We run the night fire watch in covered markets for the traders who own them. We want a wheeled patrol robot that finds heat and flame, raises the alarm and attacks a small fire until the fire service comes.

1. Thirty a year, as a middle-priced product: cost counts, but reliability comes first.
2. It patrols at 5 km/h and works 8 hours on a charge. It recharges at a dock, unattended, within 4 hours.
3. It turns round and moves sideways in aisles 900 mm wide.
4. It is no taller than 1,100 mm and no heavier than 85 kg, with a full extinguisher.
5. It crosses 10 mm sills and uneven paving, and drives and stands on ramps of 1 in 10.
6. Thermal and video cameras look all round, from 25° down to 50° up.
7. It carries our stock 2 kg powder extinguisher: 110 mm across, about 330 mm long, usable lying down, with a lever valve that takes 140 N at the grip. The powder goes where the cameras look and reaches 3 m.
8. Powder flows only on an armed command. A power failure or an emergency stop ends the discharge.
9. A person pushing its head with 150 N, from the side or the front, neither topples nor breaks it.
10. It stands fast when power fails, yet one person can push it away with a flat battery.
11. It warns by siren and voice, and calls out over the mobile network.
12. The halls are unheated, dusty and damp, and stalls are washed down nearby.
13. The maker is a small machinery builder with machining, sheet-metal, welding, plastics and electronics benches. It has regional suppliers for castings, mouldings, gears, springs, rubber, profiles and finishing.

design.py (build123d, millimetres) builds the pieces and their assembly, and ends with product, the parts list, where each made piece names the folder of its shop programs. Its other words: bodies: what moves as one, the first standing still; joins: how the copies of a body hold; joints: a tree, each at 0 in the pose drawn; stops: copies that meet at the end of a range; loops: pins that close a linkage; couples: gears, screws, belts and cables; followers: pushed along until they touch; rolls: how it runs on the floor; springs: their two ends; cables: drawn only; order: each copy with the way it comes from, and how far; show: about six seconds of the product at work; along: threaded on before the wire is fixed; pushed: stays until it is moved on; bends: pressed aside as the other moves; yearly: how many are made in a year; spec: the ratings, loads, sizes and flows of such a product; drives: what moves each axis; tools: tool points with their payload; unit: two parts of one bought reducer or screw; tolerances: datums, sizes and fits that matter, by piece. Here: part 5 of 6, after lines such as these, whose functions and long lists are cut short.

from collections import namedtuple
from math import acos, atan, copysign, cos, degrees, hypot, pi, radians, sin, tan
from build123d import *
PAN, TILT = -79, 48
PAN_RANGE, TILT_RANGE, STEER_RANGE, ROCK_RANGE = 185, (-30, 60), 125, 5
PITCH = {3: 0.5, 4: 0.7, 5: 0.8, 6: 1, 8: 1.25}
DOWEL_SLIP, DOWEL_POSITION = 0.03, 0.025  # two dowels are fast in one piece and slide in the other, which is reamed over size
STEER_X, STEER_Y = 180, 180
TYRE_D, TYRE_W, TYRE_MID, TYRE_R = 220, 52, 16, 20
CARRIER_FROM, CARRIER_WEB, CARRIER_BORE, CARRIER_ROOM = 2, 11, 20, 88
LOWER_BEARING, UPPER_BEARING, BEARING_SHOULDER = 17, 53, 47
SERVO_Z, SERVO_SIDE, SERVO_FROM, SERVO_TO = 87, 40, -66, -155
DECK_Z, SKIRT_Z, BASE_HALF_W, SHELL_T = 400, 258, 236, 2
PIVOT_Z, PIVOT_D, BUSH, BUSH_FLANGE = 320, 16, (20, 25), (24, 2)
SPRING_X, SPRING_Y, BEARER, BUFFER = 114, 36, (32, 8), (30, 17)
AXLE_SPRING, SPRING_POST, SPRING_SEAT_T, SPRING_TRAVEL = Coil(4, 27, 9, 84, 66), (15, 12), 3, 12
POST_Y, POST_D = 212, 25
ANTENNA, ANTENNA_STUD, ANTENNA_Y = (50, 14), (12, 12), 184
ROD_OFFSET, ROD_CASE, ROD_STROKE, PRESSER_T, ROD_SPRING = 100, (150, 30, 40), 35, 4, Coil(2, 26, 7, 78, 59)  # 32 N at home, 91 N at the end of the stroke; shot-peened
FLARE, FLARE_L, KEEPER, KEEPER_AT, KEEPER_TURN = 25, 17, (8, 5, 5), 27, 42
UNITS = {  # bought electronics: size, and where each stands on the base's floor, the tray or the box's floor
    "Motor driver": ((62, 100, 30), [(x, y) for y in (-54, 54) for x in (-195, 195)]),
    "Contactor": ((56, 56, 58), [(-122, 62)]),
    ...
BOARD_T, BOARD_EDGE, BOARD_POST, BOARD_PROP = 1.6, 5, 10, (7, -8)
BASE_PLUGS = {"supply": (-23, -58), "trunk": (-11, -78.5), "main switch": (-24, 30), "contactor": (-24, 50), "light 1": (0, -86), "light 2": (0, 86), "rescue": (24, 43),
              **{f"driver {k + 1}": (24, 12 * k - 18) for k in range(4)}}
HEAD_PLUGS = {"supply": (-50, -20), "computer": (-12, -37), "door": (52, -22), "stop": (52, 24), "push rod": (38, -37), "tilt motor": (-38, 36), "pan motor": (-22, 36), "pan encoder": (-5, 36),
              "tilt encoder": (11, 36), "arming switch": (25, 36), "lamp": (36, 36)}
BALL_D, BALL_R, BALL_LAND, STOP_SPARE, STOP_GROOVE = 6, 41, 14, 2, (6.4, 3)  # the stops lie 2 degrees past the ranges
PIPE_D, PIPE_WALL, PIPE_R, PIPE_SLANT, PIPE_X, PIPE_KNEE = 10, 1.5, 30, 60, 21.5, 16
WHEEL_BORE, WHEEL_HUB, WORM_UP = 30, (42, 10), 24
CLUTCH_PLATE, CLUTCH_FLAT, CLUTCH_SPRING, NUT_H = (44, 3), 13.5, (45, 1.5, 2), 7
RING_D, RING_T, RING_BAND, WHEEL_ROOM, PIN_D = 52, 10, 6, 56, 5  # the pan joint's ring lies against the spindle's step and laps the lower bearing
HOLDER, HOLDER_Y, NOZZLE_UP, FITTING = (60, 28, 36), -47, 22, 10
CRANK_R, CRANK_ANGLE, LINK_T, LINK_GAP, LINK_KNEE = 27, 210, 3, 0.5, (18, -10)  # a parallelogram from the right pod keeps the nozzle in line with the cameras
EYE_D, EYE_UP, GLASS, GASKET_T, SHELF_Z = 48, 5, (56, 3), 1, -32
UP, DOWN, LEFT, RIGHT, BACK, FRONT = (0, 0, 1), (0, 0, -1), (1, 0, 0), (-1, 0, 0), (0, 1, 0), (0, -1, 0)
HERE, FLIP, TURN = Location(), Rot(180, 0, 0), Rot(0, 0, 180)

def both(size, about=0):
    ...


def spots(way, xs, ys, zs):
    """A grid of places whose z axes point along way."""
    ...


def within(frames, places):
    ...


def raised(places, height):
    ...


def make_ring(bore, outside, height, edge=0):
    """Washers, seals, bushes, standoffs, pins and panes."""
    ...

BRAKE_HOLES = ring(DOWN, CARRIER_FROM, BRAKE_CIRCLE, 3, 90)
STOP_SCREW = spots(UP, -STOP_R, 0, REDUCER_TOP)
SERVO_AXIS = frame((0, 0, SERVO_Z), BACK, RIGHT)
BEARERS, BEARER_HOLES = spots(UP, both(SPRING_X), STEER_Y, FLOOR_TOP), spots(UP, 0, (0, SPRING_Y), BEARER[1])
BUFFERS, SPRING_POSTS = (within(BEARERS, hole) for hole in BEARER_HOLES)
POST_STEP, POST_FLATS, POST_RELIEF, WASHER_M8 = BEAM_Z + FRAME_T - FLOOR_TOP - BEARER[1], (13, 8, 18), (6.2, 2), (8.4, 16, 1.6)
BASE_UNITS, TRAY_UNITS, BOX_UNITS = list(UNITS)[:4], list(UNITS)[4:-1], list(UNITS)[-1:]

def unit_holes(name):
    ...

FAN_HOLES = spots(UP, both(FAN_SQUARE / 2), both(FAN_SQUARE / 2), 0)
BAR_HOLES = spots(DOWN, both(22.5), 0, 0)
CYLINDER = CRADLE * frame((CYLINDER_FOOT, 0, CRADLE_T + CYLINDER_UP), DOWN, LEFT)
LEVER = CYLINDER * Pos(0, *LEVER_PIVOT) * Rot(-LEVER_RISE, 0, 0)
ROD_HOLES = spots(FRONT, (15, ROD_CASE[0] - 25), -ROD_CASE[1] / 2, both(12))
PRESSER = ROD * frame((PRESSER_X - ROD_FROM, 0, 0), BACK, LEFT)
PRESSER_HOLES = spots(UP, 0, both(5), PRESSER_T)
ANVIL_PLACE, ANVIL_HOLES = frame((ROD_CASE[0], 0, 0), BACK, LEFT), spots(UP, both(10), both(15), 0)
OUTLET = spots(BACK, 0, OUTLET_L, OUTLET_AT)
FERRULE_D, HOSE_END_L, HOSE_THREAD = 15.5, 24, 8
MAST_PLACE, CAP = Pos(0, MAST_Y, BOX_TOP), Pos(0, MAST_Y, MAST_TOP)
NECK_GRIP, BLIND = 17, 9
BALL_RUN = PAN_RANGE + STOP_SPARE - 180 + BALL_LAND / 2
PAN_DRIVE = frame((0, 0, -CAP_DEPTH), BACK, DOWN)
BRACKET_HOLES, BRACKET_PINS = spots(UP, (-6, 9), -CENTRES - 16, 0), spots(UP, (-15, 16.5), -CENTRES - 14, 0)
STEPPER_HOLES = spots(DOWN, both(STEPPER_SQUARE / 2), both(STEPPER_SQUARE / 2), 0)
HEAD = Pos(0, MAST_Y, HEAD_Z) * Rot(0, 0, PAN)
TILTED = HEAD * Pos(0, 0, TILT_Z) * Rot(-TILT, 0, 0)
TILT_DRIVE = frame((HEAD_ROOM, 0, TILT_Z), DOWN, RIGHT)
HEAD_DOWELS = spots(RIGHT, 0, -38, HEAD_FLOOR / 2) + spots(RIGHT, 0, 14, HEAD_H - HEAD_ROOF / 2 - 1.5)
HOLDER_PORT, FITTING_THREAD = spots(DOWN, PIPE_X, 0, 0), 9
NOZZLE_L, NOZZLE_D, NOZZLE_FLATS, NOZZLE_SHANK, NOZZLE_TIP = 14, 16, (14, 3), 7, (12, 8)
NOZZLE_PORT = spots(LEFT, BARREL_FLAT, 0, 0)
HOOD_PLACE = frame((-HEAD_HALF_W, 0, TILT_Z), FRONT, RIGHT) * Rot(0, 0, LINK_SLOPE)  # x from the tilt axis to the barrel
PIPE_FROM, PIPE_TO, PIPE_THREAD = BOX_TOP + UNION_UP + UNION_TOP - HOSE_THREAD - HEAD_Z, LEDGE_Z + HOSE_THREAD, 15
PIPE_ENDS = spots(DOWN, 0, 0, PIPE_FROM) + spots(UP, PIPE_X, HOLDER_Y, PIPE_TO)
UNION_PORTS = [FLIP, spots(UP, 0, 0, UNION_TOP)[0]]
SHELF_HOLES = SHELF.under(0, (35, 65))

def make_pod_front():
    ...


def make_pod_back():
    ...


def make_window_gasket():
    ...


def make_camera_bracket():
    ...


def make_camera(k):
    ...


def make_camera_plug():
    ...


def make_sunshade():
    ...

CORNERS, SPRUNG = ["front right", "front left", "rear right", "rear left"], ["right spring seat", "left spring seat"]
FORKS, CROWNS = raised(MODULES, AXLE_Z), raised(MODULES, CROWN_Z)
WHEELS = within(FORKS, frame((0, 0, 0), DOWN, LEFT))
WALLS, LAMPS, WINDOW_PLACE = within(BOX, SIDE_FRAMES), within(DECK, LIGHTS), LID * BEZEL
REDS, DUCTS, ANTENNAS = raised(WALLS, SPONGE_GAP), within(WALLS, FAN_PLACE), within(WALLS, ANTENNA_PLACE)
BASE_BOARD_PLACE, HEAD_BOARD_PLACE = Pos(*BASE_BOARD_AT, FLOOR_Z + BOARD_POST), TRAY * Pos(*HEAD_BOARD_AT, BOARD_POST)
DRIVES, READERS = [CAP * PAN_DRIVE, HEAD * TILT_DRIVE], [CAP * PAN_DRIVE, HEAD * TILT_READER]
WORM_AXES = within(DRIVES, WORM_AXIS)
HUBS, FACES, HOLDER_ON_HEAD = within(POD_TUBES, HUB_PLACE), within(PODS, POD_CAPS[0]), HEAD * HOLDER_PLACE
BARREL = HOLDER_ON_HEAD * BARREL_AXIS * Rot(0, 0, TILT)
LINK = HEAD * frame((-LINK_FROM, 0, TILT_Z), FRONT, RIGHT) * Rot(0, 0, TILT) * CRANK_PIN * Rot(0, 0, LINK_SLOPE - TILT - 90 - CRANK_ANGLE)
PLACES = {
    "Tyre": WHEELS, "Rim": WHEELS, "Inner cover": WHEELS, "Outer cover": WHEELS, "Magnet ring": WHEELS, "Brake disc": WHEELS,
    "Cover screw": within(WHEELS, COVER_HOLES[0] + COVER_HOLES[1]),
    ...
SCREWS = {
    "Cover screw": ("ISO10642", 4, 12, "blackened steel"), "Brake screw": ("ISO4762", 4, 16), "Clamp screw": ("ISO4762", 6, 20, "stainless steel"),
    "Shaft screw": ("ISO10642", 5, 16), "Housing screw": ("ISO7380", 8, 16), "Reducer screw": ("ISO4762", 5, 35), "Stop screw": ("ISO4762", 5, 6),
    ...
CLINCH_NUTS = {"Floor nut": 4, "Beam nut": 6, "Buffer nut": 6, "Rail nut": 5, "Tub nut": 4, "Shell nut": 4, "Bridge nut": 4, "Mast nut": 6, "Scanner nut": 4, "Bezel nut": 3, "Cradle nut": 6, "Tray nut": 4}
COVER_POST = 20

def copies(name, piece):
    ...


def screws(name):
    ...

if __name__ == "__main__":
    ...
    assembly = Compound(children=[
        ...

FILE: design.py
        *copies("Stop pin", make_ring(0, PIN_D, 16, 0.4)),  # Stop pin
        *copies("Link pin", make_ring(0, PIN_D, 12, 0.4)),  # Link pin
        *copies("Pod front", make_pod_front()),  # Pod front
        *copies("Pod back", make_pod_back()),  # Pod back
        *screws("Pod screw"),  # Pod screw
        *copies("Sunshade", make_sunshade()),  # Sunshade
        *copies("Window gasket", make_window_gasket()),  # Window gasket
        *copies("Germanium window", make_ring(0, *GLASS)),  # Germanium window
        *copies("Glass window", make_ring(0, *GLASS)),  # Glass window
        *copies("Camera bracket", make_camera_bracket()),  # Camera bracket
        *screws("Window screw"),  # Window screw
        *copies("Thermal camera", make_camera(0)),  # Thermal camera
        *copies("Video camera", make_camera(1)),  # Video camera
        *screws("Camera screw"),  # Camera screw
        *copies("Camera plug", make_camera_plug()),  # Camera plug
    ])


# ================================================================ product
def of(*names, k=0, n=1):
    """The copies of these pieces; with n, the k-th of n equal shares."""
    return [f"{name}-{i + 1}" for name in names for share in [len(PLACES[name]) // n] for i in range(k * share, (k + 1) * share)]


def place_of(copy):
    name, _, number = copy.rpartition("-")
    return PLACES[name][int(number) - 1]


def point(place, at=(0, 0, 0)):
    return [round(v, 4) for v in (place * Pos(*at)).position]


def way_of(place, way=UP):
    return [round(v, 6) + 0.0 for v in (place * Pos(*way)).position - place.position]


def put(copies_, travel, way=UP):
    """Steps that bring copies in from way, taken in each copy's own axes: one step for each direction."""
    steps = {}
    for copy in copies_:
        steps.setdefault(tuple(way_of(place_of(copy), way)), []).append(copy)
    return [{"put": together, "from": list(start), "travel": travel} for start, together in steps.items()]


def first(copy):
    return [{"put": [copy]}]


def group(name, steps, start, travel):
    return [{"group": name, "steps": steps}, {"put": ["@" + name], "from": list(start), "travel": travel}]


def bearing(name, k, n, travel, way):
    return put(of(name + " inner", name + " outer", k=k, n=n), travel, way)


def fork_of(k):
    return ["Fork B-1", "Fork A-1", "Fork A-2", "Fork B-2"][k]


def module_steps(k):
    my = lambda *names: of(*names, k=k, n=4)
    cover = [*first(*my("Outer cover")), *bearing("Hub bearing", 2 * k + 1, 8, 25, DOWN)]
    return [*first(*my("Axle")), *put(my("Axle sleeve"), 15, DOWN), *put(my("Stator carrier"), 50), *put(my("Brake body", "Brake disc"), 40), *put(my("Hub stator", "Magnet ring"), 50),
            *put(my("Hall board"), 70, DOWN), *put(my("Lead plate"), 75, DOWN), *put(my("Brake screw"), 80), *bearing("Hub bearing", 2 * k, 8, 70, DOWN), *put(my("Rim"), 50), *put(my("Tyre"), 60),
            *put(my("Inner cover"), 70, DOWN), *put(my("Hub seal"), 60, DOWN), *group(CORNERS[k] + " cover", cover, way_of(WHEELS[k]), 30), *put(my("Cover screw"), 30),
            *put([fork_of(k)], 110, RIGHT), *put(my("Clamp plate"), 110), *put(my("Clamp screw"), 120), {"put": my("Crown sleeve"), "from": list(UP), "travel": 15},
            *put(my("Steering shaft"), 10), *put(my("Shaft screw"), 140), *put(my("Cable bush"), 15)]


def housing_steps(k):
    my = lambda *names: of(*names, k=k, n=4)
    steps = [*first(*my("Steering housing")), *bearing("Steering bearing", 2 * k + 1, 8, 70, DOWN), *put(my("Bearing spacer", "Bearing sleeve"), 55, DOWN), *bearing("Steering bearing", 2 * k, 8, 35, DOWN),
             *put(my("Circlip"), 15, DOWN), *put(my("Steering seal"), 10, DOWN)]
    return group(CORNERS[k] + " housing", steps, UP, 100)


def beam_steps(k):
    my = lambda *names: of(*names, k=k, n=2)
    pivot = [*put(of("Pivot block"), 50), *put(of("Pivot screw"), 60), *put(of("Pivot bush"), 30)]
    return [*first(*my("Axle beam")), *(pivot if k else []), *housing_steps(2 * k), *housing_steps(2 * k + 1), *put(my("Housing screw"), 60)]


def worm_steps(k):
    my = lambda *names: of(*names, k=k, n=2)
    steps = [*first(*my("Worm bracket")), *bearing("Worm bearing", 2 * k, 4, 60, UP), *put(my("Worm"), 60), *bearing("Worm bearing", 2 * k + 1, 4, 10, UP),
             *put(my("Stepper case", "Stepper rotor"), 25), *put(my("Stepper screw"), 60), *put(my("Worm set screw"), 10)]
    name = ("pan", "tilt")[k] + " drive"
    return [{"group": name, "steps": steps}, {"put": ["@" + name], "path": [way_of(DRIVES[k], (0, -2.3, 0)), way_of(DRIVES[k], (0, 0, (230, 125)[k]))]},
            *put(my("Bracket pin"), (230, 125)[k]), *put(my("Bracket screw"), (230, 125)[k])]


def pod_steps(k):
    """Tube and hub go on the shaft with the camera's lead drawn through; the eye slides in from the front, and the lead is plugged in from the open back."""
    my = lambda *names: of(*names, k=k, n=2)
    gaskets, window, camera = my("Window gasket"), ("Germanium window-1", "Glass window-1")[k], ("Thermal camera-1", "Video camera-1")[k]
    hub = [*first(*my("Pod hub")), *put(of(("Stop pin", "Link pin")[k]), 12), *put(my("Tilt seal"), 12, DOWN)]
    shell = [*first(*my("Pod tube")), *group(f"hub {k + 1}", hub, way_of(HUBS[k], DOWN), 20), *put(my("Pod hub screw"), 25)]
    eye = [*first(*my("Pod front")), *put(gaskets[:1], 20, DOWN), *put([window], 20, DOWN), *put(gaskets[1:], 20, DOWN), *put(my("Camera bracket"), 20, DOWN), *put(my("Window screw"), 95),
           *put([camera], 90, DOWN), *put(my("Camera screw"), 30)]
    return [*group(f"pod {k + 1}", shell, way_of(HUBS[k]), 35), *put(my("Hub set screw"), 90), *put(my("Pod grommet"), 10), *group(f"eye {k + 1}", eye, way_of(FACES[k]), 100),
            *put(my("Camera plug"), 45), *put(my("Pod back"), 15), *put(my("Sunshade"), 20), *put(my("Pod screw"), 30)]


def head_steps():
    pan, tilt = (lambda *names: of(*names, k=0, n=2)), (lambda *names: of(*names, k=1, n=2))
    shaft = [*first("Tilt shaft-1"), *put(["Clutch plate-4"], 70, DOWN), *put(tilt("Worm wheel"), 70, DOWN), *put(["Clutch plate-3"], 55, DOWN), *put(tilt("Clutch spring"), 50), *put(tilt("Spindle nut"), 50),
             *put(tilt("Encoder ring"), 50, DOWN), *bearing("Tilt bearing", 0, 2, 40, UP), *bearing("Tilt bearing", 1, 2, 40, UP)]
    half = [*first("Right head half-1"), *put(of("Head cord"), 10, LEFT), *put(tilt("Encoder reader"), 45), *put(tilt("Reader screw"), 50)]
    nozzle = [*first("Nozzle holder-1"), *put(of("Holder gasket"), 10, DOWN), *put(of("Powder pipe"), 15, DOWN), *group("barrel", [*first("Nozzle barrel-1"), *put(of("Barrel ring"), 8, DOWN)], way_of(BARREL), 65),
              *put(of("Barrel dowel"), 35), *put(of("Nozzle"), 25), *put(of("Nozzle cap"), 15)]
    crank = [*first("Nozzle link-1"), *put(of("Nozzle crank"), 10), *put(of("Link screw"), 12)]
    cap = [*first("Mast cap-1"), *put(of("Neck"), 25), *put(of("Neck screw"), 35), *bearing("Pan bearing", 0, 2, 12, DOWN), *bearing("Pan bearing", 1, 2, 25, UP), *put(of("Pan seal"), 20), *put(of("Stop ball"), 15),
           *put(pan("Encoder reader"), 10), *put(pan("Reader screw"), 20)]
    return [*first("Left head half-1"), *group("tilt shaft", shaft, way_of(HEAD, RIGHT), 85), *worm_steps(1), *group("nozzle", nozzle, way_of(HEAD, RIGHT), 130), *put(of("Head dowel"), 85),
            *group("right half", half, way_of(HEAD, RIGHT), 85), *put(of("Head screw"), 90), *put(of("Holder screw"), 45), *group("crank", crank, way_of(BARREL), 30), *put(of("Crank washer"), 25),
            *put(of("Crank screw"), 30), *put(of("Spindle grommet"), 260, DOWN), *put(of("Pan spindle"), 260, DOWN), *put(of("Spindle screw"), 240), *put(of("Hub key"), 10),
            *pod_steps(0), *pod_steps(1), {"put": of("Link hood"), "from": way_of(HEAD * HOOD_PLACE, LEFT), "travel": 100}, *put(of("Hood screw"), 45),
            *group("cap", cap, DOWN, 250), *put(pan("Encoder ring"), 200), *put(pan("Clutch spring"), 190, DOWN), *put(["Clutch plate-1"], 190), *put(pan("Worm wheel"), 190), *put(["Clutch plate-2"], 170),
            *put(pan("Spindle nut"), 170), *worm_steps(0), *put(of("Pipe nut"), 20, DOWN), *put(of("Union body", "Union rotor"), 15, DOWN)]


def shell_steps():
    return [*first("Base shell-1"), *put(of("Light stud"), 20, DOWN), *put(of("Shell nut"), 10), *put(of("Light lens"), 20), *put(of("Light board"), 20, DOWN), *put(of("Light nut"), 15),
            *put(of("Trunk plug", "Charging socket", "Charging block", "Main switch"), 25), *put(of("Electrode"), 10), *put(of("Socket screw", "Charging block screw", "Electrode screw"), 35), *put(of("Switch nut"), 25)]


def box_steps():
    my = lambda name: of(name, k=1, n=2)
    cradle = [*first("Cradle-1"), {"put": of("Push rod case", "Push rod"), "from": list(UP), "travel": 60}, *put(of("Push rod screw"), 15), *put(of("Anvil"), 75), *put(of("Anvil screw", "Handle rest"), 75),
              *put(of("Rod spring"), 65), *put(of("Pressing plate"), 15), *put(of("Pressing screw"), 25)]
    tray = [*first("Tray-1"), *put(my("Board standoff"), 25, DOWN), *put(of(*TRAY_UNITS, "Head board"), 60), *put(of("Tray unit screw"), 30), *put(my("Board screw"), 60)]
    return [*first("Box chassis-1"), *put(of("Cradle nut", "Tray nut"), 10), *put(of("Cover standoff"), 25, DOWN), *put(of("Grommet", "Filter mat"), 200),
            *put(of(*BOX_UNITS), 200), *put(of("Unit screw"), 20), *put(of("Fan", "Speaker", "Grille duct", "Antenna"), 20), *put(of("Fan screw"), 35),
            *put(of("Duct gasket", "Antenna nut"), 15), *put(of("Floor seal"), 10, BACK), *group("tray", tray, RIGHT, 430), *put(of("Tray screw"), 30),
            *group("cradle", cradle, UP, 200), *[{"put": of("Cylinder strap", "Strap lining", k=k, n=2), "from": list(UP), "travel": 200} for k in (0, 1)], *put(of("Cradle screw"), 205),
            {"put": of("Cylinder", "Valve lever"), "turn": {"at": point(CYLINDER), "axis": list(RIGHT), "angle": KEEPER_TURN}, "from": list(LEFT), "travel": 390},
            *put(of("Handle keeper"), 12), *put(of("Hose coupling"), 15)]


def red_steps(k):
    my = lambda *names: of(*names, k=k, n=2)
    return [*first(*my("Red cover")), *put(my("Grille"), 25), *put(my("Cover frame"), 10, DOWN), *put(my("Cover gasket"), 10, DOWN)]


def order():
    base = lambda name: of(name, k=0, n=2)
    bezel = [*first("Sensor bezel-1"), *put(of("Depth camera", "Camera glass", "Work lamp"), 45), *put(of("Sensor screw"), 15), *put(of("Sensor pane"), 10)]
    return [*first("Floor-1"), *put(of("Floor nut"), 10), *put(base("Board standoff"), 15, DOWN), *put(of("Bulkhead"), 20), *put(of("Rail nut"), 40), *put(of("Panel standoff"), 25, DOWN),
            *[step for k in (0, 1) for step in group(f"beam seat {k + 1}", [*first(f"Beam seat-{k + 1}"), *put(of("Beam nut", k=k, n=2), 35)], UP, 180)],
            *put(of("Spring bearer"), 150), *put(of("Edge guard"), 15), *put(of("Spring post"), 150), *put(of("Buffer", "Boot"), 160),
            *group("front beam", beam_steps(0), UP, 170), *put(of("Beam screw"), 160), *group("rear beam", beam_steps(1), UP, 170), *put(of("Boot clamp"), 25, DOWN),
            *group("pivot pin", [*first("Pivot pin-1"), *put(of("Pivot dowel"), 12, DOWN)], FRONT, 150), *put(of("Pivot washer"), 35), *put(of("Pivot nut"), 35),
            *put(of("Spring seat")[::2], 110), *put(of("Axle spring"), 110), *put(of("Spring seat")[1::2], 70, DOWN), *put(of("Post washer"), 35), *put(of("Post nut"), 35),
            *put(of(*BASE_UNITS, "Base board"), 150), *put(of("Driver screw"), 30), *put(base("Board screw"), 150),
            *group("tub", [*first("Battery tub-1"), *put(of("Tub nut"), 10)], DOWN, 30), *put(of("Tub screw"), 155), *put(of("Belly cover"), 60, DOWN), *put(of("Belly screw"), 155),
            *put(of("Belly trim"), 12, BACK), *put(of("Side tub"), 150, DOWN), *put(of("Side tub screw"), 155),
            *[step for k, corner in enumerate(CORNERS) for step in group(corner + " module", module_steps(k), DOWN, 250)],
            *[{"put": of("Reducer case", "Reducer hub", "Servo case", "Servo rotor", k=k, n=4), "from": list(UP), "travel": 110} for k in range(4)],
            *put(of("Reducer screw", "Stop screw"), 110), *put(of("Stop disc"), 70), *put(of("Steering nut"), 70), *put(of("Cable gland"), 15), *put(of("Gland nut"), 15),
            *put(of("Battery"), 290), *group("strap", [*first("Battery strap-1"), *put(of("Battery pad"), 120)], UP, 150), *put(of("Strap screw"), 150), *put(of("Battery plug"), 25),
            *group("base shell", shell_steps(), RIGHT, 500), *put(of("Rail"), 30), *put(of("Rail screw"), 45),
            *[{"put": [nut], "from": [0, place_of(nut).position.Y / POST_Y, 0], "travel": 90} for nut in of("Slot nut")], *put(of("Rail cap"), 30), *put(of("Box post"), 20),
            *put(of("Side panel"), 20), *put(of("Panel screw"), 15), *group("box", box_steps(), UP, 20), *put(of("Post screw"), 240),
            *group("mast bridge", [*first("Mast bridge-1"), *put(of("Mast nut") + base("Bridge nut"), 10)], UP, 40),
            *group("scanner bridge", [*first("Scanner bridge-1"), *put(of("Scanner nut") + of("Bridge nut", k=1, n=2), 10)], UP, 40), *put(of("Bridge screw"), 60),
            *group("box shell", [*first("Box shell-1"), *put(of("Bezel nut"), 10)], LEFT, 470), *group("sensor window", bezel, way_of(WINDOW_PLACE), 70), *put(of("Bezel screw"), 40),
            *put(of("Sonar"), 25), *put(of("Stop button"), 70), *[{"put": [nut], "path": [way_of(place_of(nut), (0, 0, 60)), [-400, 0, 0]]} for nut in of("Button nut")],
            *put(of("Scanner base", "Scanner window", "Scanner cap", "Scanner plug"), 15), *put(of("Scanner screw"), 110),
            *group("mast", [*first("Mast tube-1"), *put(of("Mast foot"), 15, DOWN)], UP, 100), *put(of("Mast screw"), 240), *put(of("Rocker switch", "Mast lamp", "Release collar"), 30),
            *put(of("Release button"), 30), {"put": of("Release nut"), "path": [[0, -40, 0], [0, 0, 150]]},
            *group("head", head_steps(), UP, 270), *put(of("Cap screw"), 20), {"put": of("Hose end"), "path": [[0, 0, -45], [-260, 0, 0]]}, *put(of("Bridge grommet"), 12, DOWN),
            *[step for k in (0, 1) for step in group(f"red cover {k + 1}", red_steps(k), way_of(REDS[k]), 40)], *put(of("Red cover screw"), 40)]


def threads(places, d, depth, pitch=None, male=False):
    return {"threads": [{"male": male, "d": d, "pitch": pitch or PITCH[d], "from": point(p), "to": point(p, (0, 0, -depth))} for p in places]}


def made(material, finish, **more):
    return {"material": material, "finish": finish, **more}


def bought(name, finish, material, grams, **more):
    return {"bought": name, "finish": finish, "material": material, "grams": grams, **more}


WHITE, BLACK, RED, GREY = "#e9e9ee paint", "black paint", "#d8404a paint", "#8c8e90 paint"
SHEET, BILLET, PROFILE, MILD, SHAFT, STAINLESS = "aluminium 5052-H32", "aluminium 6061-T6", "aluminium 6063-T6", "mild steel S235", "steel C45", "stainless steel 304"
HUB_MOTOR = "frameless outer-rotor brushless motor 24 V 250 W, 5 N m, stator 140 x 24, with Hall sensors"
BRAKE = "spring-applied brake 24 V 8 N m with counter plate and floating disc, 84 x 24, 11 W to lift and 4 W to hold"
GEAR_SERVO = "servo 24 V 60 W with absolute encoder and hollow right-angle planetary reducer 50:1"
STEPPER_MOTOR, SCANNER_UNIT = "stepper motor NEMA 17 x 34, 1.3 A, 0.26 N m", "laser scanner, 32 lines, 12 V 14 W, with right-angle plug"
EXTINGUISHER = "dry powder extinguisher 2 kg with lever valve and pickup tube for lying use"
ACTUATOR = "direct-drive ball screw actuator 24 V 2 A 300 N, stroke 35, with built-in driver; without current 20 N run it back"
STEREO_CAMERA, STRAP_BRACKET = "stereo depth camera 5 V 3 W", "vehicle bracket for a 110 extinguisher: saddle and rubber-lined toggle strap"
ROTARY_UNION = "rotary union for dry media with ball bearing, bore 7, M10 x 1, 25 bar"
UNIT_NAMES = {"Motor driver": ("two-channel brushless servo driver 24 V, 30 A and 10 A peak, CAN, with brake chopper", 300), "Contactor": ("DC contactor 24 V 100 A with negative bus bar, four blade fuses 20 A and one 1 A", 300),
              "Main fuse": ("fuse block with a fuse 60 A and a branch fuse 20 A", 90),
              "Charge combiner": ("two-way ideal-diode combiner 40 V 30 A, with a fuse 25 A in each input and a tap fused 3 A", 110),
              "Computer": ("fanless industrial computer 12 V 35 W, with CAN port", 1000), "Router": ("cellular router with Ethernet switch and two antenna sockets 12 V 6 W", 250),
              "Converter": ("fused DC converter 24 V to 12 V 10 A, with terminal strip and a fuse for each branch", 220), "Amplifier": ("siren and voice amplifier 12 V 20 W", 90),
              "Inertial sensor": ("inertial sensor 5 V", 30), "Door sensor": ("optical door sensor 24 V with relay contact", 15)}

MADE = {
    "Rim": made(MILD, "zinc steel"), "Inner cover": made(BILLET, "#2c2c30 paint"), "Outer cover": made(BILLET, "#4a4748 paint"), "Axle": made(SHAFT, "blackened steel"), "Stator carrier": made(BILLET, "aluminium"),
    "Fork A": made(BILLET, BLACK), "Fork B": made(BILLET, BLACK), "Clamp plate": made("structural steel S355", BLACK), "Steering shaft": made(SHAFT, "zinc steel"), "Steering housing": made(BILLET, BLACK),
    "Bearing spacer": made(BILLET, "aluminium"), "Bearing sleeve": made(BILLET, "aluminium"), "Stop disc": made(MILD, "zinc steel"), "Floor": made(MILD, BLACK), "Bulkhead": made(MILD, BLACK), "Axle beam": made(MILD, BLACK),
    "Lead plate": made(SHEET, "aluminium"), "Spring bearer": made(MILD, BLACK, **threads(BEARER_HOLES, 8, BEARER[1])), "Spring seat": made("phosphor bronze", "bronze"), "Axle spring": made("spring steel", "zinc steel"),
    "Spring post": made(SHAFT, "zinc steel", **threads(spots(UP, 0, 0, -POST_RELIEF[1]), 8, BEARER[1] - POST_RELIEF[1], male=True)),
    "Beam seat": made(MILD, BLACK), "Pivot block": made(BILLET, "aluminium"), "Pivot pin": made(SHAFT, "zinc steel"), "Battery tub": made(SHEET, BLACK), "Belly cover": made(SHEET, WHITE),
    "Side tub": made(SHEET, WHITE), "Battery strap": made(SHEET, "aluminium"), "Base board": made("FR4", "green plastic"), "Head board": made("FR4", "green plastic"), "Base shell": made(SHEET, WHITE),
    "Light lens": made("acrylic", "#fffbe0 plastic"), "Light board": made("FR4", "white plastic"), "Charging block": made("acetal (POM)", "black plastic"), "Electrode": made("copper", "nickel"),
    "Side panel": made("ABS", "#4c4e4c paint"), "Rail": made(PROFILE, "#3a3838 paint"), "Box post": made(BILLET, "#3a3838 paint"), "Box chassis": made(SHEET, "#3a3838 paint"),
    "Mast bridge": made(SHEET, "aluminium"), "Scanner bridge": made(SHEET, "aluminium"), "Box shell": made(SHEET, WHITE), "Sensor bezel": made("PA12", "#2c2c30 plastic"), "Sensor pane": made("PC", "#34343a plastic"),
    "Red cover": made("ABS V0", RED), "Grille": made(STAINLESS, "stainless steel"), "Cradle": made(MILD, "zinc steel"), "Pressing plate": made(MILD, "zinc steel"), "Anvil": made(MILD, "zinc steel"),
    "Tray": made(SHEET, "aluminium"), "Mast tube": made(SHEET, WHITE), "Release collar": made(BILLET, BLACK), "Mast foot": made(BILLET, WHITE), "Mast cap": made(BILLET, WHITE), "Neck": made(BILLET, WHITE), "Pan spindle": made(SHAFT, "zinc steel"),
    "Worm wheel": made("phosphor bronze", "bronze"), "Worm": made("alloy steel 42CrMo4", "steel"), "Worm bracket": made(BILLET, "aluminium"), "Left head half": made(BILLET, WHITE), "Right head half": made(BILLET, WHITE),
    "Nozzle holder": made(BILLET, WHITE, **threads(HOLDER_PORT, FITTING, FITTING_THREAD, 1)), "Nozzle": made("brass C360", "nickel", **threads(spots(UP, 0, 0, -2), FITTING, NOZZLE_SHANK - 2, 1, True)),
    "Tilt shaft": made(SHAFT, "zinc steel"), "Pod tube": made(BILLET, WHITE), "Pod hub": made(BILLET, WHITE), "Pod front": made(BILLET, WHITE), "Pod back": made(BILLET, WHITE),
    "Sunshade": made(SHEET, WHITE), "Window gasket": made("rubber EPDM", "black rubber"), "Camera bracket": made(SHEET, BLACK), "Clutch plate": made(SHAFT, "steel"),
    "Nozzle barrel": made("brass C360", "nickel", **threads(NOZZLE_PORT, FITTING, NOZZLE_SHANK + 1, 1)), "Nozzle crank": made(STAINLESS, "stainless steel"), "Nozzle link": made(STAINLESS, "stainless steel"),
    "Cover frame": made("ABS V0", "black plastic"), "Cover gasket": made("foam", "black foam"), "Grille duct": made("PA12", "#2c2c30 plastic"), "Duct gasket": made("foam", "black foam"),
    "Rod spring": made("spring steel", "zinc steel"), "Holder gasket": made("rubber EPDM", "black rubber"), "Link hood": made("PA12", "#e9e9ee plastic"),
    "Powder pipe": made(STAINLESS, "stainless steel", **threads(PIPE_ENDS, PIPE_D, PIPE_THREAD, 1, True))}

BOUGHT = {
    **{name: {"bought": f"{row[0]} M{row[1]}x{row[2]}", **({"finish": row[3]} if len(row) > 3 else {})} for name, row in SCREWS.items()},
    **{name: {"bought": f"CLINCH M{size}"} for name, size in CLINCH_NUTS.items()},
    **{f"{name} bearing {race}": {"bought": f"BEARING {number}"} for name, number in (("Steering", 6205), ("Tilt", 6805)) for race in ("inner", "outer")},
    # Clearance C3 where both rings are pressed.
    **{f"Pan bearing {race}": bought("ball bearing 6810-2RS C3 50 x 65 x 7", "steel", "steel", grams) for race, grams in (("inner", 20), ("outer", 32))},
    **{f"Hub bearing {race}": bought("ball bearing 6203-2RS C3 17 x 40 x 12", "steel", "steel", grams) for race, grams in (("inner", 22), ("outer", 43))},
    **{f"Worm bearing {race}": bought("ball bearing 6800-2Z C3 10 x 19 x 5", "steel", "steel", grams) for race, grams in (("inner", 2), ("outer", 3.5))},
    **{name: bought(text, "#30343a paint", "aluminium", grams, **threads(unit_holes(name), 4, 9)) for name, (text, grams) in UNIT_NAMES.items()},
    "Tyre": bought("solid rubber tyre 220 x 52", "#2e2e32 rubber", "rubber", 780), "Hub stator": bought(HUB_MOTOR, "copper", "steel", 1300), "Magnet ring": bought(HUB_MOTOR, "nickel", "steel", 250),
    "Hall board": bought("Hall sensor board for hub motors, 5 V", "green plastic", "FR4", 4),
    "Brake body": bought(BRAKE, "zinc steel", "steel", 490, **threads(raised(BRAKE_HOLES, CARRIER_FROM - CARRIER_WEB), 4, 9)),
    "Brake disc": bought(BRAKE, "blackened steel", "steel", 45),
    "Hub seal": bought("shaft seal 17 x 35 x 5", "black rubber", "rubber NBR", 6), "Steering seal": bought("shaft seal 30 x 52 x 5", "black rubber", "rubber NBR", 12),
    "Circlip": bought("circlip DIN 472 for a 52 bore", "blackened steel", "spring steel", 8),
    "Reducer case": bought(GEAR_SERVO, "aluminium", "aluminium", 560, **threads(STOP_SCREW, 5, 8)), "Reducer hub": bought(GEAR_SERVO, "steel", "steel", 140),
    "Servo case": bought(GEAR_SERVO, BLACK, "aluminium", 330), "Servo rotor": bought(GEAR_SERVO, "steel", "steel", 130), "Steering nut": {"bought": "ISO4035 M16x1.5"},
    "Panel standoff": {"bought": f"STANDOFF M4x{COVER_POST}"}, "Cover standoff": {"bought": f"STANDOFF M4x{COVER_POST}"}, "Board standoff": {"bought": f"STANDOFF M3x{BOARD_POST}"},
    "Buffer": bought("rubber buffer 30 x 17 with stud M8, 300 N/mm", "black rubber", "rubber NR", 26, **threads([HERE], 8, 10, male=True)),
    "Post washer": {"bought": "ISO7089 M8"}, "Post nut": {"bought": "ISO7040 M8"}, "Edge guard": bought("rubber edge guard for 3 mm sheet, cut to length", "black rubber", "rubber EPDM", 7),
    "Cable gland": bought("cable gland M16 x 1.5 for an 8 cable", "black plastic", "PA6", 7, **threads([HERE], 16, 8, 1.5, True)),
    "Belly trim": bought("rubber edge guard for 2 mm sheet, cut to length", "black rubber", "rubber EPDM", 3), "Gland nut": bought("gland locknut M16 x 1.5", "black plastic", "PA6", 1.5, **threads([FLIP], 16, 5, 1.5)),
    "Pivot bush": bought("flanged sintered bronze bush, bore 16, outside 20, 25 long", "bronze", "sintered bronze", 21), "Pivot dowel": {"bought": "ISO2338 4x8"},
    "Pivot washer": {"bought": "ISO7089 M12"}, "Pivot nut": {"bought": "ISO7040 M12"},
    "Battery": bought("lithium iron phosphate battery 25.6 V 60 Ah with protection board, thermistor, load socket and charge socket", "#24508c plastic", "ABS", 12000),
    "Battery plug": bought("keyed two-pole battery plug 60 A, with spring contacts", "red plastic", "PC", 45), "Boot": bought("rolling rubber boot for a 64 tube and a 90 hole", "black rubber", "rubber EPDM", 20),
    "Boot clamp": bought("stepless ear clamp 68, band 5 x 0.6", "stainless steel", "stainless steel 304", 6), "Cable bush": bought("flanged nylon bush 8.5 x 10 x 10", "white plastic", "PA6", 0.5),
    "Release button": bought("sealed momentary push button 24 V 3 A, M12", "stainless steel", "stainless steel 304", 12, **threads([HERE], 12, 14, 1, True)), "Release nut": {"bought": "ISO4035 M12x1"},
    "Battery pad": bought("self-adhesive foam pad 110 x 36 x 9", "black foam", "foam", 2), "Filter mat": bought("self-adhesive filter mat 100 x 90 x 5", "grey foam", "foam", 2),
    "Light stud": {"bought": "STUD M3x12", "finish": WHITE}, "Light nut": {"bought": "ISO4032 M3"},
    "Trunk plug": bought("flanged socket with keyed right-angle plug, power 15 A, brake release 3 A and data", GREY, "zinc", 80), "Charging socket": bought("flanged charging socket 30 V 20 A", "black plastic", "PA6", 30),
    "Main switch": bought("rotary main switch 24 V 2 A, M16", "black plastic", "PA6", 25, **threads([HERE], 16, 18, 1, True)), "Switch nut": {"bought": "ISO4035 M16x1"},
    "Rail cap": bought("end cap for profile 40 x 20", "black plastic", "PA6", 4), "Slot nut": bought("slot nut 8, M6", "zinc steel", "steel", 11, **threads([HERE], 6, 6)),
    "Grommet": bought("grommet for a 7 cable and an 11 hole", "black rubber", "rubber", 1),
    **{name: bought("rubber cable sleeve for an 8 cable and a 10 hole", "black rubber", "rubber NBR", 0.4) for name in ("Axle sleeve", "Crown sleeve")},
    "Pod grommet": bought("slit push-in grommet for a 4 cable and a 15 hole", "black rubber", "rubber EPDM", 2), "Bridge grommet": bought("slit grommet for five 4 cables and a 24 hole", "black rubber", "rubber EPDM", 4),
    "Spindle grommet": bought("slit multi-hole sealing insert for a 23 bore", "black rubber", "rubber EPDM", 4), "Head cord": bought("O-ring cord 2 mm, cut to length", "black rubber", "rubber EPDM", 1.5),
    "Tilt seal": bought("V-ring lip seal VA-32", "black rubber", "rubber NBR", 2), "Nozzle cap": bought("silicone blow-off cap for a 12 nozzle, off at 1 bar", "black rubber", "silicone", 0.6),
    "Floor seal": bought("self-adhesive sponge strip 3.5 x 3, cut to length", "black foam", "foam", 1), "Camera plug": bought("keyed flat plug, moulded on the camera's lead", "black plastic", "PA6", 0.5),
    "Antenna": bought("cellular puck antenna for metal faces, with stud M12 and coaxial lead", "black plastic", "ASA", 45, **threads([HERE], *ANTENNA_STUD, 1, True)), "Antenna nut": {"bought": "ISO4035 M12x1"},
    "Fan": bought("fan 60 x 15, 12 V 1.5 W", "black plastic", "PBT", 35, **threads(raised(FAN_HOLES, 15), 4, 15)),
    "Speaker": bought("weatherproof loudspeaker 64 mm, 8 ohm 15 W", "black plastic", "steel", 140, **threads(raised(FAN_HOLES, 8), 4, 8)),
    "Depth camera": bought(STEREO_CAMERA, "#9a9a9c paint", "aluminium", 85, **threads(BAR_HOLES, 3, BLIND)), "Camera glass": bought(STEREO_CAMERA, "#1c1c22 paint", "glass", 5),
    "Work lamp": bought("LED work lamp 12 V 3 W", "#c8c8cc plastic", "aluminium", 40, **threads(BAR_HOLES, 3, BLIND)),
    "Sonar": bought("snap-in ultrasonic sensor 12 V for a 16 hole", "black plastic", "PBT", 15),
    "Stop button": bought("emergency stop button 22 mm, two opening contacts, 24 V 6 A", "red plastic", "PA6", 45, **threads([HERE], 22, 14, 1, True)),
    "Button nut": bought("panel nut M22 x 1", "black plastic", "PA6", 2, **threads([FLIP], 22, 5, 1)),
    "Scanner base": bought(SCANNER_UNIT, GREY, "aluminium", 290), "Scanner window": bought(SCANNER_UNIT, "black plastic", "PC", 110), "Scanner cap": bought(SCANNER_UNIT, GREY, "aluminium", 70),
    "Scanner plug": bought(SCANNER_UNIT, "white plastic", "PA6", 20), "Cylinder strap": bought(STRAP_BRACKET, "zinc steel", "steel", 190), "Strap lining": bought(STRAP_BRACKET, "black rubber", "rubber EPDM", 25),
    "Handle rest": bought("low-head shoulder screw 8 x 5, M5", "stainless steel", "stainless steel 304", 7, **threads([HERE], KEEPER[2], 6, male=True)),
    "Handle keeper": bought("knurled shoulder thumb screw 8 x 5, M5, with locking patch", "stainless steel", "stainless steel 304", 14, **threads([HERE], KEEPER[2], 6, male=True)),
    "Cylinder": bought(EXTINGUISHER, "red paint", "steel", 3400, **threads(OUTLET, FITTING, 10, 1, True)), "Valve lever": bought(EXTINGUISHER, "zinc steel", "steel", 40),
    "Push rod case": bought(ACTUATOR, "aluminium", "aluminium", 380, **threads(ROD_HOLES + within(ANVIL_PLACE, ANVIL_HOLES), 4, 8)), "Push rod": bought(ACTUATOR, "stainless steel", "steel", 80, **threads(raised(PRESSER_HOLES, -PRESSER_T), 4, 10)),
    "Rocker switch": {"bought": "SWITCH rocker", "finish": "black plastic"}, "Mast lamp": bought("snap-in signal lamp 8 mm, 24 V 20 mA", "red plastic", "PC", 2),
    "Pan seal": bought("shaft seal 55 x 70 x 8", "black rubber", "rubber NBR", 20), "Stop ball": {"bought": f"BALL {BALL_D}"},
    "Spindle nut": bought("slotted locknut KM 6, M30 x 1.5", "blackened steel", "steel", 43, **threads([FLIP], WHEEL_BORE, NUT_H, 1.5)),
    "Clutch spring": bought("disc spring 45 x 30.5 x 1.5, 2.5 free", "blackened steel", "spring steel", 10),
    "Encoder ring": bought("magnetic ring 52 x 6 on a steel hub 30 x 10, for an absolute encoder", "blackened steel", "steel", 85), "Encoder reader": bought("read head of a magnetic absolute encoder, 5 V", "black plastic", "PBT", 8),
    "Stepper case": bought(STEPPER_MOTOR, BLACK, "steel", 180, **threads(STEPPER_HOLES, 3, 5)), "Stepper rotor": bought(STEPPER_MOTOR, "steel", "steel", 45),
    **{name: {"bought": f"ISO2338 {size}"} for name, size in (("Head dowel", "4x12"), ("Barrel dowel", "4x28"), ("Bracket pin", "5x10"), ("Link pin", "5x12"), ("Stop pin", "5x16"))},
    "Hub key": bought("parallel key DIN 6885 A 5 x 5 x 16", "steel", "steel", 3), "Barrel ring": {"bought": "ORING 9x1.5"}, "Crank washer": bought("wide washer ISO 7093 3.2 x 9 x 0.8", "stainless steel", "stainless steel 304", 0.3),
    "Link screw": bought("ultra-low-head shoulder screw 5 x 4, M4", "stainless steel", "stainless steel 304", 2, **threads([HERE], 4, LINK_T, male=True)), "Pipe nut": {"bought": "ISO4035 M10x1"},
    "Union body": bought(ROTARY_UNION, "brass", "brass", 110, **threads(UNION_PORTS[:1], FITTING, FITTING_THREAD, 1)),
    "Union rotor": bought(ROTARY_UNION, "stainless steel", "stainless steel 304", 50, **threads(UNION_PORTS[1:], FITTING, FITTING_THREAD, 1)),
    "Hose end": bought("crimped hose end with thread M10 x 1, 25 bar", "brass", "brass", 30, **threads([HERE], FITTING, HOSE_THREAD, 1, True)),
    "Hose coupling": bought("crimped hose end with swivel nut M10 x 1, 25 bar", "brass", "brass", 35, **threads([HERE], FITTING, HOSE_THREAD, 1)),
    "Germanium window": bought("germanium window 56 x 3", "#1c1c22 paint", "glass", 39), "Glass window": bought("tinted glass window 56 x 3", "#1c1c22 paint", "glass", 18),
    "Thermal camera": bought("thermal camera module 12 V 2 W", "#30343a paint", "aluminium", 160, **threads(raised(SHELF_HOLES, -SHELL_T), 3, 8)),
    "Video camera": bought("zoom video camera module 12 V 4 W", "#30343a paint", "aluminium", 220, **threads(raised(SHELF_HOLES, -SHELL_T), 3, 8))}

def bodies():
    moving = {"rear axle": of("Axle beam", "Steering housing", "Housing screw", "Steering seal", "Circlip", "Steering bearing outer", "Bearing spacer", "Reducer case", "Servo case", "Reducer screw", "Stop screw", k=1, n=2)
              + of("Boot", "Boot clamp", k=1, n=2) + of("Pivot block", "Pivot screw", "Pivot bush")}
    for k, corner in enumerate(CORNERS):
        moving[corner + " fork"] = [fork_of(k)] + of("Axle", "Axle sleeve", "Stator carrier", "Hub stator", "Hall board", "Brake body", "Brake screw", "Hub bearing inner", "Clamp plate", "Clamp screw", "Steering shaft",
                                                     "Shaft screw", "Steering bearing inner", "Bearing sleeve", "Reducer hub", "Stop disc", "Steering nut", "Cable bush", "Lead plate", "Crown sleeve", k=k, n=4)
        moving[corner + " wheel"] = of("Tyre", "Rim", "Inner cover", "Outer cover", "Magnet ring", "Brake disc", "Cover screw", "Hub bearing outer", "Hub seal", k=k, n=4)
        moving[corner + " rotor"] = of("Servo rotor", k=k, n=4)
    for name, lower_seat in zip(SPRUNG, of("Spring seat")[::2]):
        moving[name] = [lower_seat]
    output = lambda k: of("Worm wheel", "Clutch plate", "Clutch spring", "Spindle nut", "Encoder ring", k=k, n=2)
    moving["head"] = (output(0) + of("Pan spindle", "Spindle screw", "Pan bearing inner", "Left head half", "Right head half", "Head screw", "Head dowel", "Nozzle holder", "Holder screw",
                                     "Barrel dowel", "Powder pipe", "Pipe nut", "Union rotor", "Tilt bearing outer", "Head cord", "Holder gasket", "Spindle grommet", "Link hood", "Hood screw")
                      + of("Worm bracket", "Bracket screw", "Bracket pin", "Worm bearing outer", "Stepper case", "Stepper screw", "Encoder reader", "Reader screw", k=1, n=2))
    moving["pods"] = output(1) + of("Tilt shaft", "Tilt bearing inner", "Pod tube", "Pod hub", "Pod grommet", "Pod hub screw", "Hub set screw", "Pod front", "Pod back", "Pod screw", "Sunshade", "Window gasket",
                                    "Germanium window", "Glass window", "Camera bracket", "Window screw", "Thermal camera", "Video camera", "Camera screw", "Hub key", "Stop pin", "Link pin", "Tilt seal", "Camera plug")
    moving["nozzle"] = of("Nozzle barrel", "Barrel ring", "Nozzle", "Nozzle cap", "Nozzle crank", "Crank washer", "Crank screw")
    moving["nozzle link"], moving["stop ball"] = of("Nozzle link", "Link screw"), of("Stop ball")
    for k, name in enumerate(("pan worm", "tilt worm")):
        moving[name] = of("Worm", "Worm set screw", "Worm bearing inner", "Stepper rotor", k=k, n=2)
    return {"base": ["Floor-1"], **moving, "push rod": of("Push rod", "Pressing plate", "Pressing screw"), "valve lever": of("Valve lever")}


def joins():
    def pairs(name, hosts, how):
        """Each copy with its host, the hosts taking equal shares."""
        guests = of(name) if isinstance(name, str) else name
        return [[guest, hosts[i * len(hosts) // len(guests)], how] for i, guest in enumerate(guests)]

    # Outer rings pressed into aluminium also get retaining compound; the hub motor's covers, the pods' caps and keyways, the mast's foot, the release collar and the pipe and hose threads are bedded in sealant.
    covers = [cover for k in range(4) for cover in of("Inner cover", "Outer cover", k=k, n=4)]
    return [*pairs("Tyre", of("Rim"), "glue"), *pairs("Magnet ring", of("Rim"), "glue"), *pairs("Stator carrier", of("Axle"), "press"), *pairs("Hub stator", of("Stator carrier"), "glue"),
            *pairs("Hall board", of("Hub stator"), "glue"), *pairs(of("Hub bearing inner")[::2], of("Axle"), "press"), *pairs("Hub bearing outer", covers, "press"), *pairs("Hub seal", of("Inner cover"), "press"),
            *pairs("Steering bearing outer", of("Steering housing"), "press"), *pairs("Circlip", of("Steering housing"), "snap"),
            *pairs("Edge guard", of("Bulkhead"), "glue"), *pairs("Belly trim", of("Belly cover"), "glue"), *pairs("Pivot dowel", of("Pivot pin"), "press"), *pairs("Axle sleeve", of("Axle"), "press"), *pairs("Steering seal", of("Steering housing"), "press"),
            *pairs(of("Bulkhead", "Beam seat"), of("Floor"), "weld"),  # MIG stitches
            *[[bar, bulkhead, "weld"] for k, name in enumerate(("Beam seat", "Spring bearer")) for bar in of(name) for bulkhead in of("Bulkhead", k=k, n=2)],
            *pairs("Mast foot", of("Mast tube"), "weld"),  # TIG all round
            *pairs("Floor nut", of("Floor"), "press"), *pairs("Beam nut", of("Beam seat"), "press"),
            *pairs("Rail nut", of("Bulkhead"), "press"), *pairs("Panel standoff", of("Bulkhead")[::3], "press"),
            *pairs("Board standoff", of("Floor", "Tray"), "press"), *pairs("Tub nut", of("Battery tub"), "press"), *pairs(of("Shell nut", "Light stud"), of("Base shell"), "press"),
            *pairs(of("Cover standoff", "Cradle nut", "Tray nut"), of("Box chassis"), "press"), *pairs("Bridge nut", of("Mast bridge", "Scanner bridge"), "press"), *pairs("Mast nut", of("Mast bridge"), "press"),
            *pairs("Scanner nut", of("Scanner bridge"), "press"), *pairs("Bezel nut", of("Box shell"), "press"), *pairs("Pivot bush", of("Pivot block"), "press"), *pairs("Rail cap", of("Rail"), "press"),
            *pairs("Battery pad", of("Battery strap"), "glue"), *pairs("Filter mat", of("Box chassis"), "glue"), *pairs("Sensor pane", of("Sensor bezel"), "glue"), *pairs("Grille", of("Red cover"), "glue"),
            *pairs("Strap lining", of("Cylinder"), "clamp"), *pairs("Boot", of("Steering housing"), "clamp"), *pairs("Boot clamp", of("Boot"), "clamp"),
            *pairs("Rocker switch", of("Mast tube"), "snap"), *pairs("Mast lamp", of("Mast tube"), "snap"),
            *pairs("Sonar", of("Box shell"), "snap"), *pairs("Pod grommet", of("Tilt shaft"), "press"), *pairs("Cable bush", of("Steering shaft"), "press"),
            *pairs("Battery plug", of("Battery"), "press"), *pairs("Pan seal", of("Neck"), "press"), *pairs("Barrel dowel", of("Nozzle holder"), "press"),
            *pairs("Bracket pin", of("Mast cap", "Left head half"), "press"), *pairs(of("Stop pin", "Link pin"), of("Pod hub"), "press"),
            *pairs("Pan bearing inner", of("Pan spindle"), "press"), *pairs("Pan bearing outer", of("Neck"), "press"), *pairs("Worm bearing inner", of("Worm"), "press"),
            *pairs("Worm bearing outer", of("Worm bracket"), "press"), *pairs("Tilt bearing inner", of("Tilt shaft"), "press"),
            *pairs("Cover frame", of("Red cover"), "glue"), *pairs("Cover gasket", of("Cover frame"), "glue"), *pairs("Duct gasket", of("Grille duct"), "glue"), *pairs("Floor seal", of("Box chassis"), "glue"),
            *pairs("Bridge grommet", of("Mast bridge"), "press"), *pairs("Spindle grommet", of("Pan spindle"), "press"), *pairs("Tilt seal", of("Pod hub"), "press"),
            *pairs("Nozzle cap", of("Nozzle"), "press"), *pairs("Camera plug", of("Thermal camera", "Video camera"), "press"),
            *pairs("Head dowel", of("Left head half"), "press"), *pairs("Encoder ring", of("Pan spindle", "Tilt shaft"), "glue")]


def tolerances():
    """The dowel holes, each by a point on its axis."""
    dowels = {"Left head half": raised(HEAD_DOWELS + within(TILT_DRIVE, BRACKET_PINS), -2), "Right head half": raised(HEAD_DOWELS, 2),
              "Mast cap": raised(within(PAN_DRIVE, BRACKET_PINS), -2), "Worm bracket": raised(BRACKET_PINS, 2)}
    return {name: {"features": [{"at": point(hole), "size": "H7", "position": DOWEL_POSITION} for hole in holes]} for name, holes in dowels.items()}


def hinge(name, on, moves, place, way=UP, **more):
    return {"name": name, "type": "hinge", "on": on, "moves": moves, "at": point(place), "axis": way_of(place, way), **more}


def carrier_of(k):
    return ("base", "rear axle")[k // 2]


PAN_LIMITS, TILT_LIMITS = both(PAN_RANGE, -PAN), [limit - TILT for limit in TILT_RANGE]


def joints():
    wheels = [joint for k, corner in enumerate(CORNERS) for joint in (
        hinge(corner + " steering", carrier_of(k), corner + " fork", CROWNS[k] * Pos(0, 0, UPPER_BEARING), range=both(STEER_RANGE)),
        hinge(corner + " wheel", corner + " fork", corner + " wheel", Pos(*point(WHEELS[k], (0, 0, TYRE_MID))), LEFT),
        hinge(corner + " rotor", carrier_of(k), corner + " rotor", CROWNS[k] * SERVO_AXIS * Pos(0, 0, -SERVO_FROM)))]
    return [hinge("rock", "base", "rear axle", Pos(0, STEER_Y, PIVOT_Z), BACK, range=both(ROCK_RANGE), holds_by="load"),  # the rear axle follows uneven paving; its springs bring it back to 0
            *[{"name": name, "type": "slide", "on": "base", "moves": name, "at": point(post, (0, 0, POST_STEP)), "axis": list(UP), "range": [0, SPRING_TRAVEL]} for name, post in zip(SPRUNG, SPRING_POSTS)],
            *wheels,
            hinge("pan", "base", "head", CAP, range=PAN_LIMITS), hinge("pan worm", "base", "pan worm", WORM_AXES[0]),  # the controller keeps the turn; the worm holds it with the power off
            hinge("tilt", "head", "pods", TILTED, RIGHT, range=TILT_LIMITS), hinge("tilt worm", "head", "tilt worm", WORM_AXES[1]),
            hinge("nozzle", "head", "nozzle", BARREL, range=TILT_LIMITS), hinge("nozzle link", "pods", "nozzle link", LINK, DOWN, range=TILT_LIMITS),
            hinge("stop ball", "base", "stop ball", CAP, range=both(BALL_RUN)),  # the flange pushes the ball along in the last 14 degrees each way
            {"name": "push rod", "type": "slide", "on": "base", "moves": "push rod", "at": point(PRESSER), "axis": list(RIGHT), "range": [0, ROD_STROKE]},
            hinge("valve", "base", "valve lever", LEVER, LEFT, range=[0, 22])]


def cable(d, finish, *corners):
    """A cable through corners (body, point), bent at a little over three diameters."""
    ends = [Vector(p) for _, p in corners]
    ways = [(b - a).normalized() for a, b in zip(ends, ends[1:])]
    through = [(corners[0][0], ends[0], ways[0])]
    for (body, _), corner, before, after in zip(corners[1:], ends[1:], ways, ways[1:]):
        reach = 3.1 * d * tan(radians(before.get_angle(after)) / 2)
        through += [(body, corner - before * reach, before), (body, corner + after * reach, after)] if reach > 0.5 else [(body, corner, after)]
    through.append((corners[-1][0], ends[-1], ways[-1]))
    return {"d": d, "finish": finish, "through": [[body, [round(v, 2) for v in p], [round(v, 4) for v in way]] for body, p, way in through]}


def on(body, *points, place=HERE):
    return [(body, point(place, p)) for p in points]


def port(name, side, across, k=0):
    """A socket of a bought unit: in its front (-1) or rear (1) strip."""
    return point(PLACES[name][k], (across, side * (UNITS[name][0][1] / 2 - 8), UNITS[name][0][2] - 3))


def base_plug(name, along=0):
    return point(BASE_BOARD_PLACE * Pos(along, 0), (*BASE_PLUGS[name], BOARD_T))


def head_plug(name):
    return point(HEAD_BOARD_PLACE, (*HEAD_PLUGS[name], BOARD_T))


def above(p, z):
    return (p[0], p[1], z)


def hop(d, finish, start, end, z, *between):
    return cable(d, finish, *on("base", start, above(start, z), *[above(p, z) for p in between], above(end, z), end))


def lead(d, finish, start, z, *rest):
    """Up from a socket to height z, and on through the other points."""
    return cable(d, finish, *on("base", start, above(start, z), *rest))
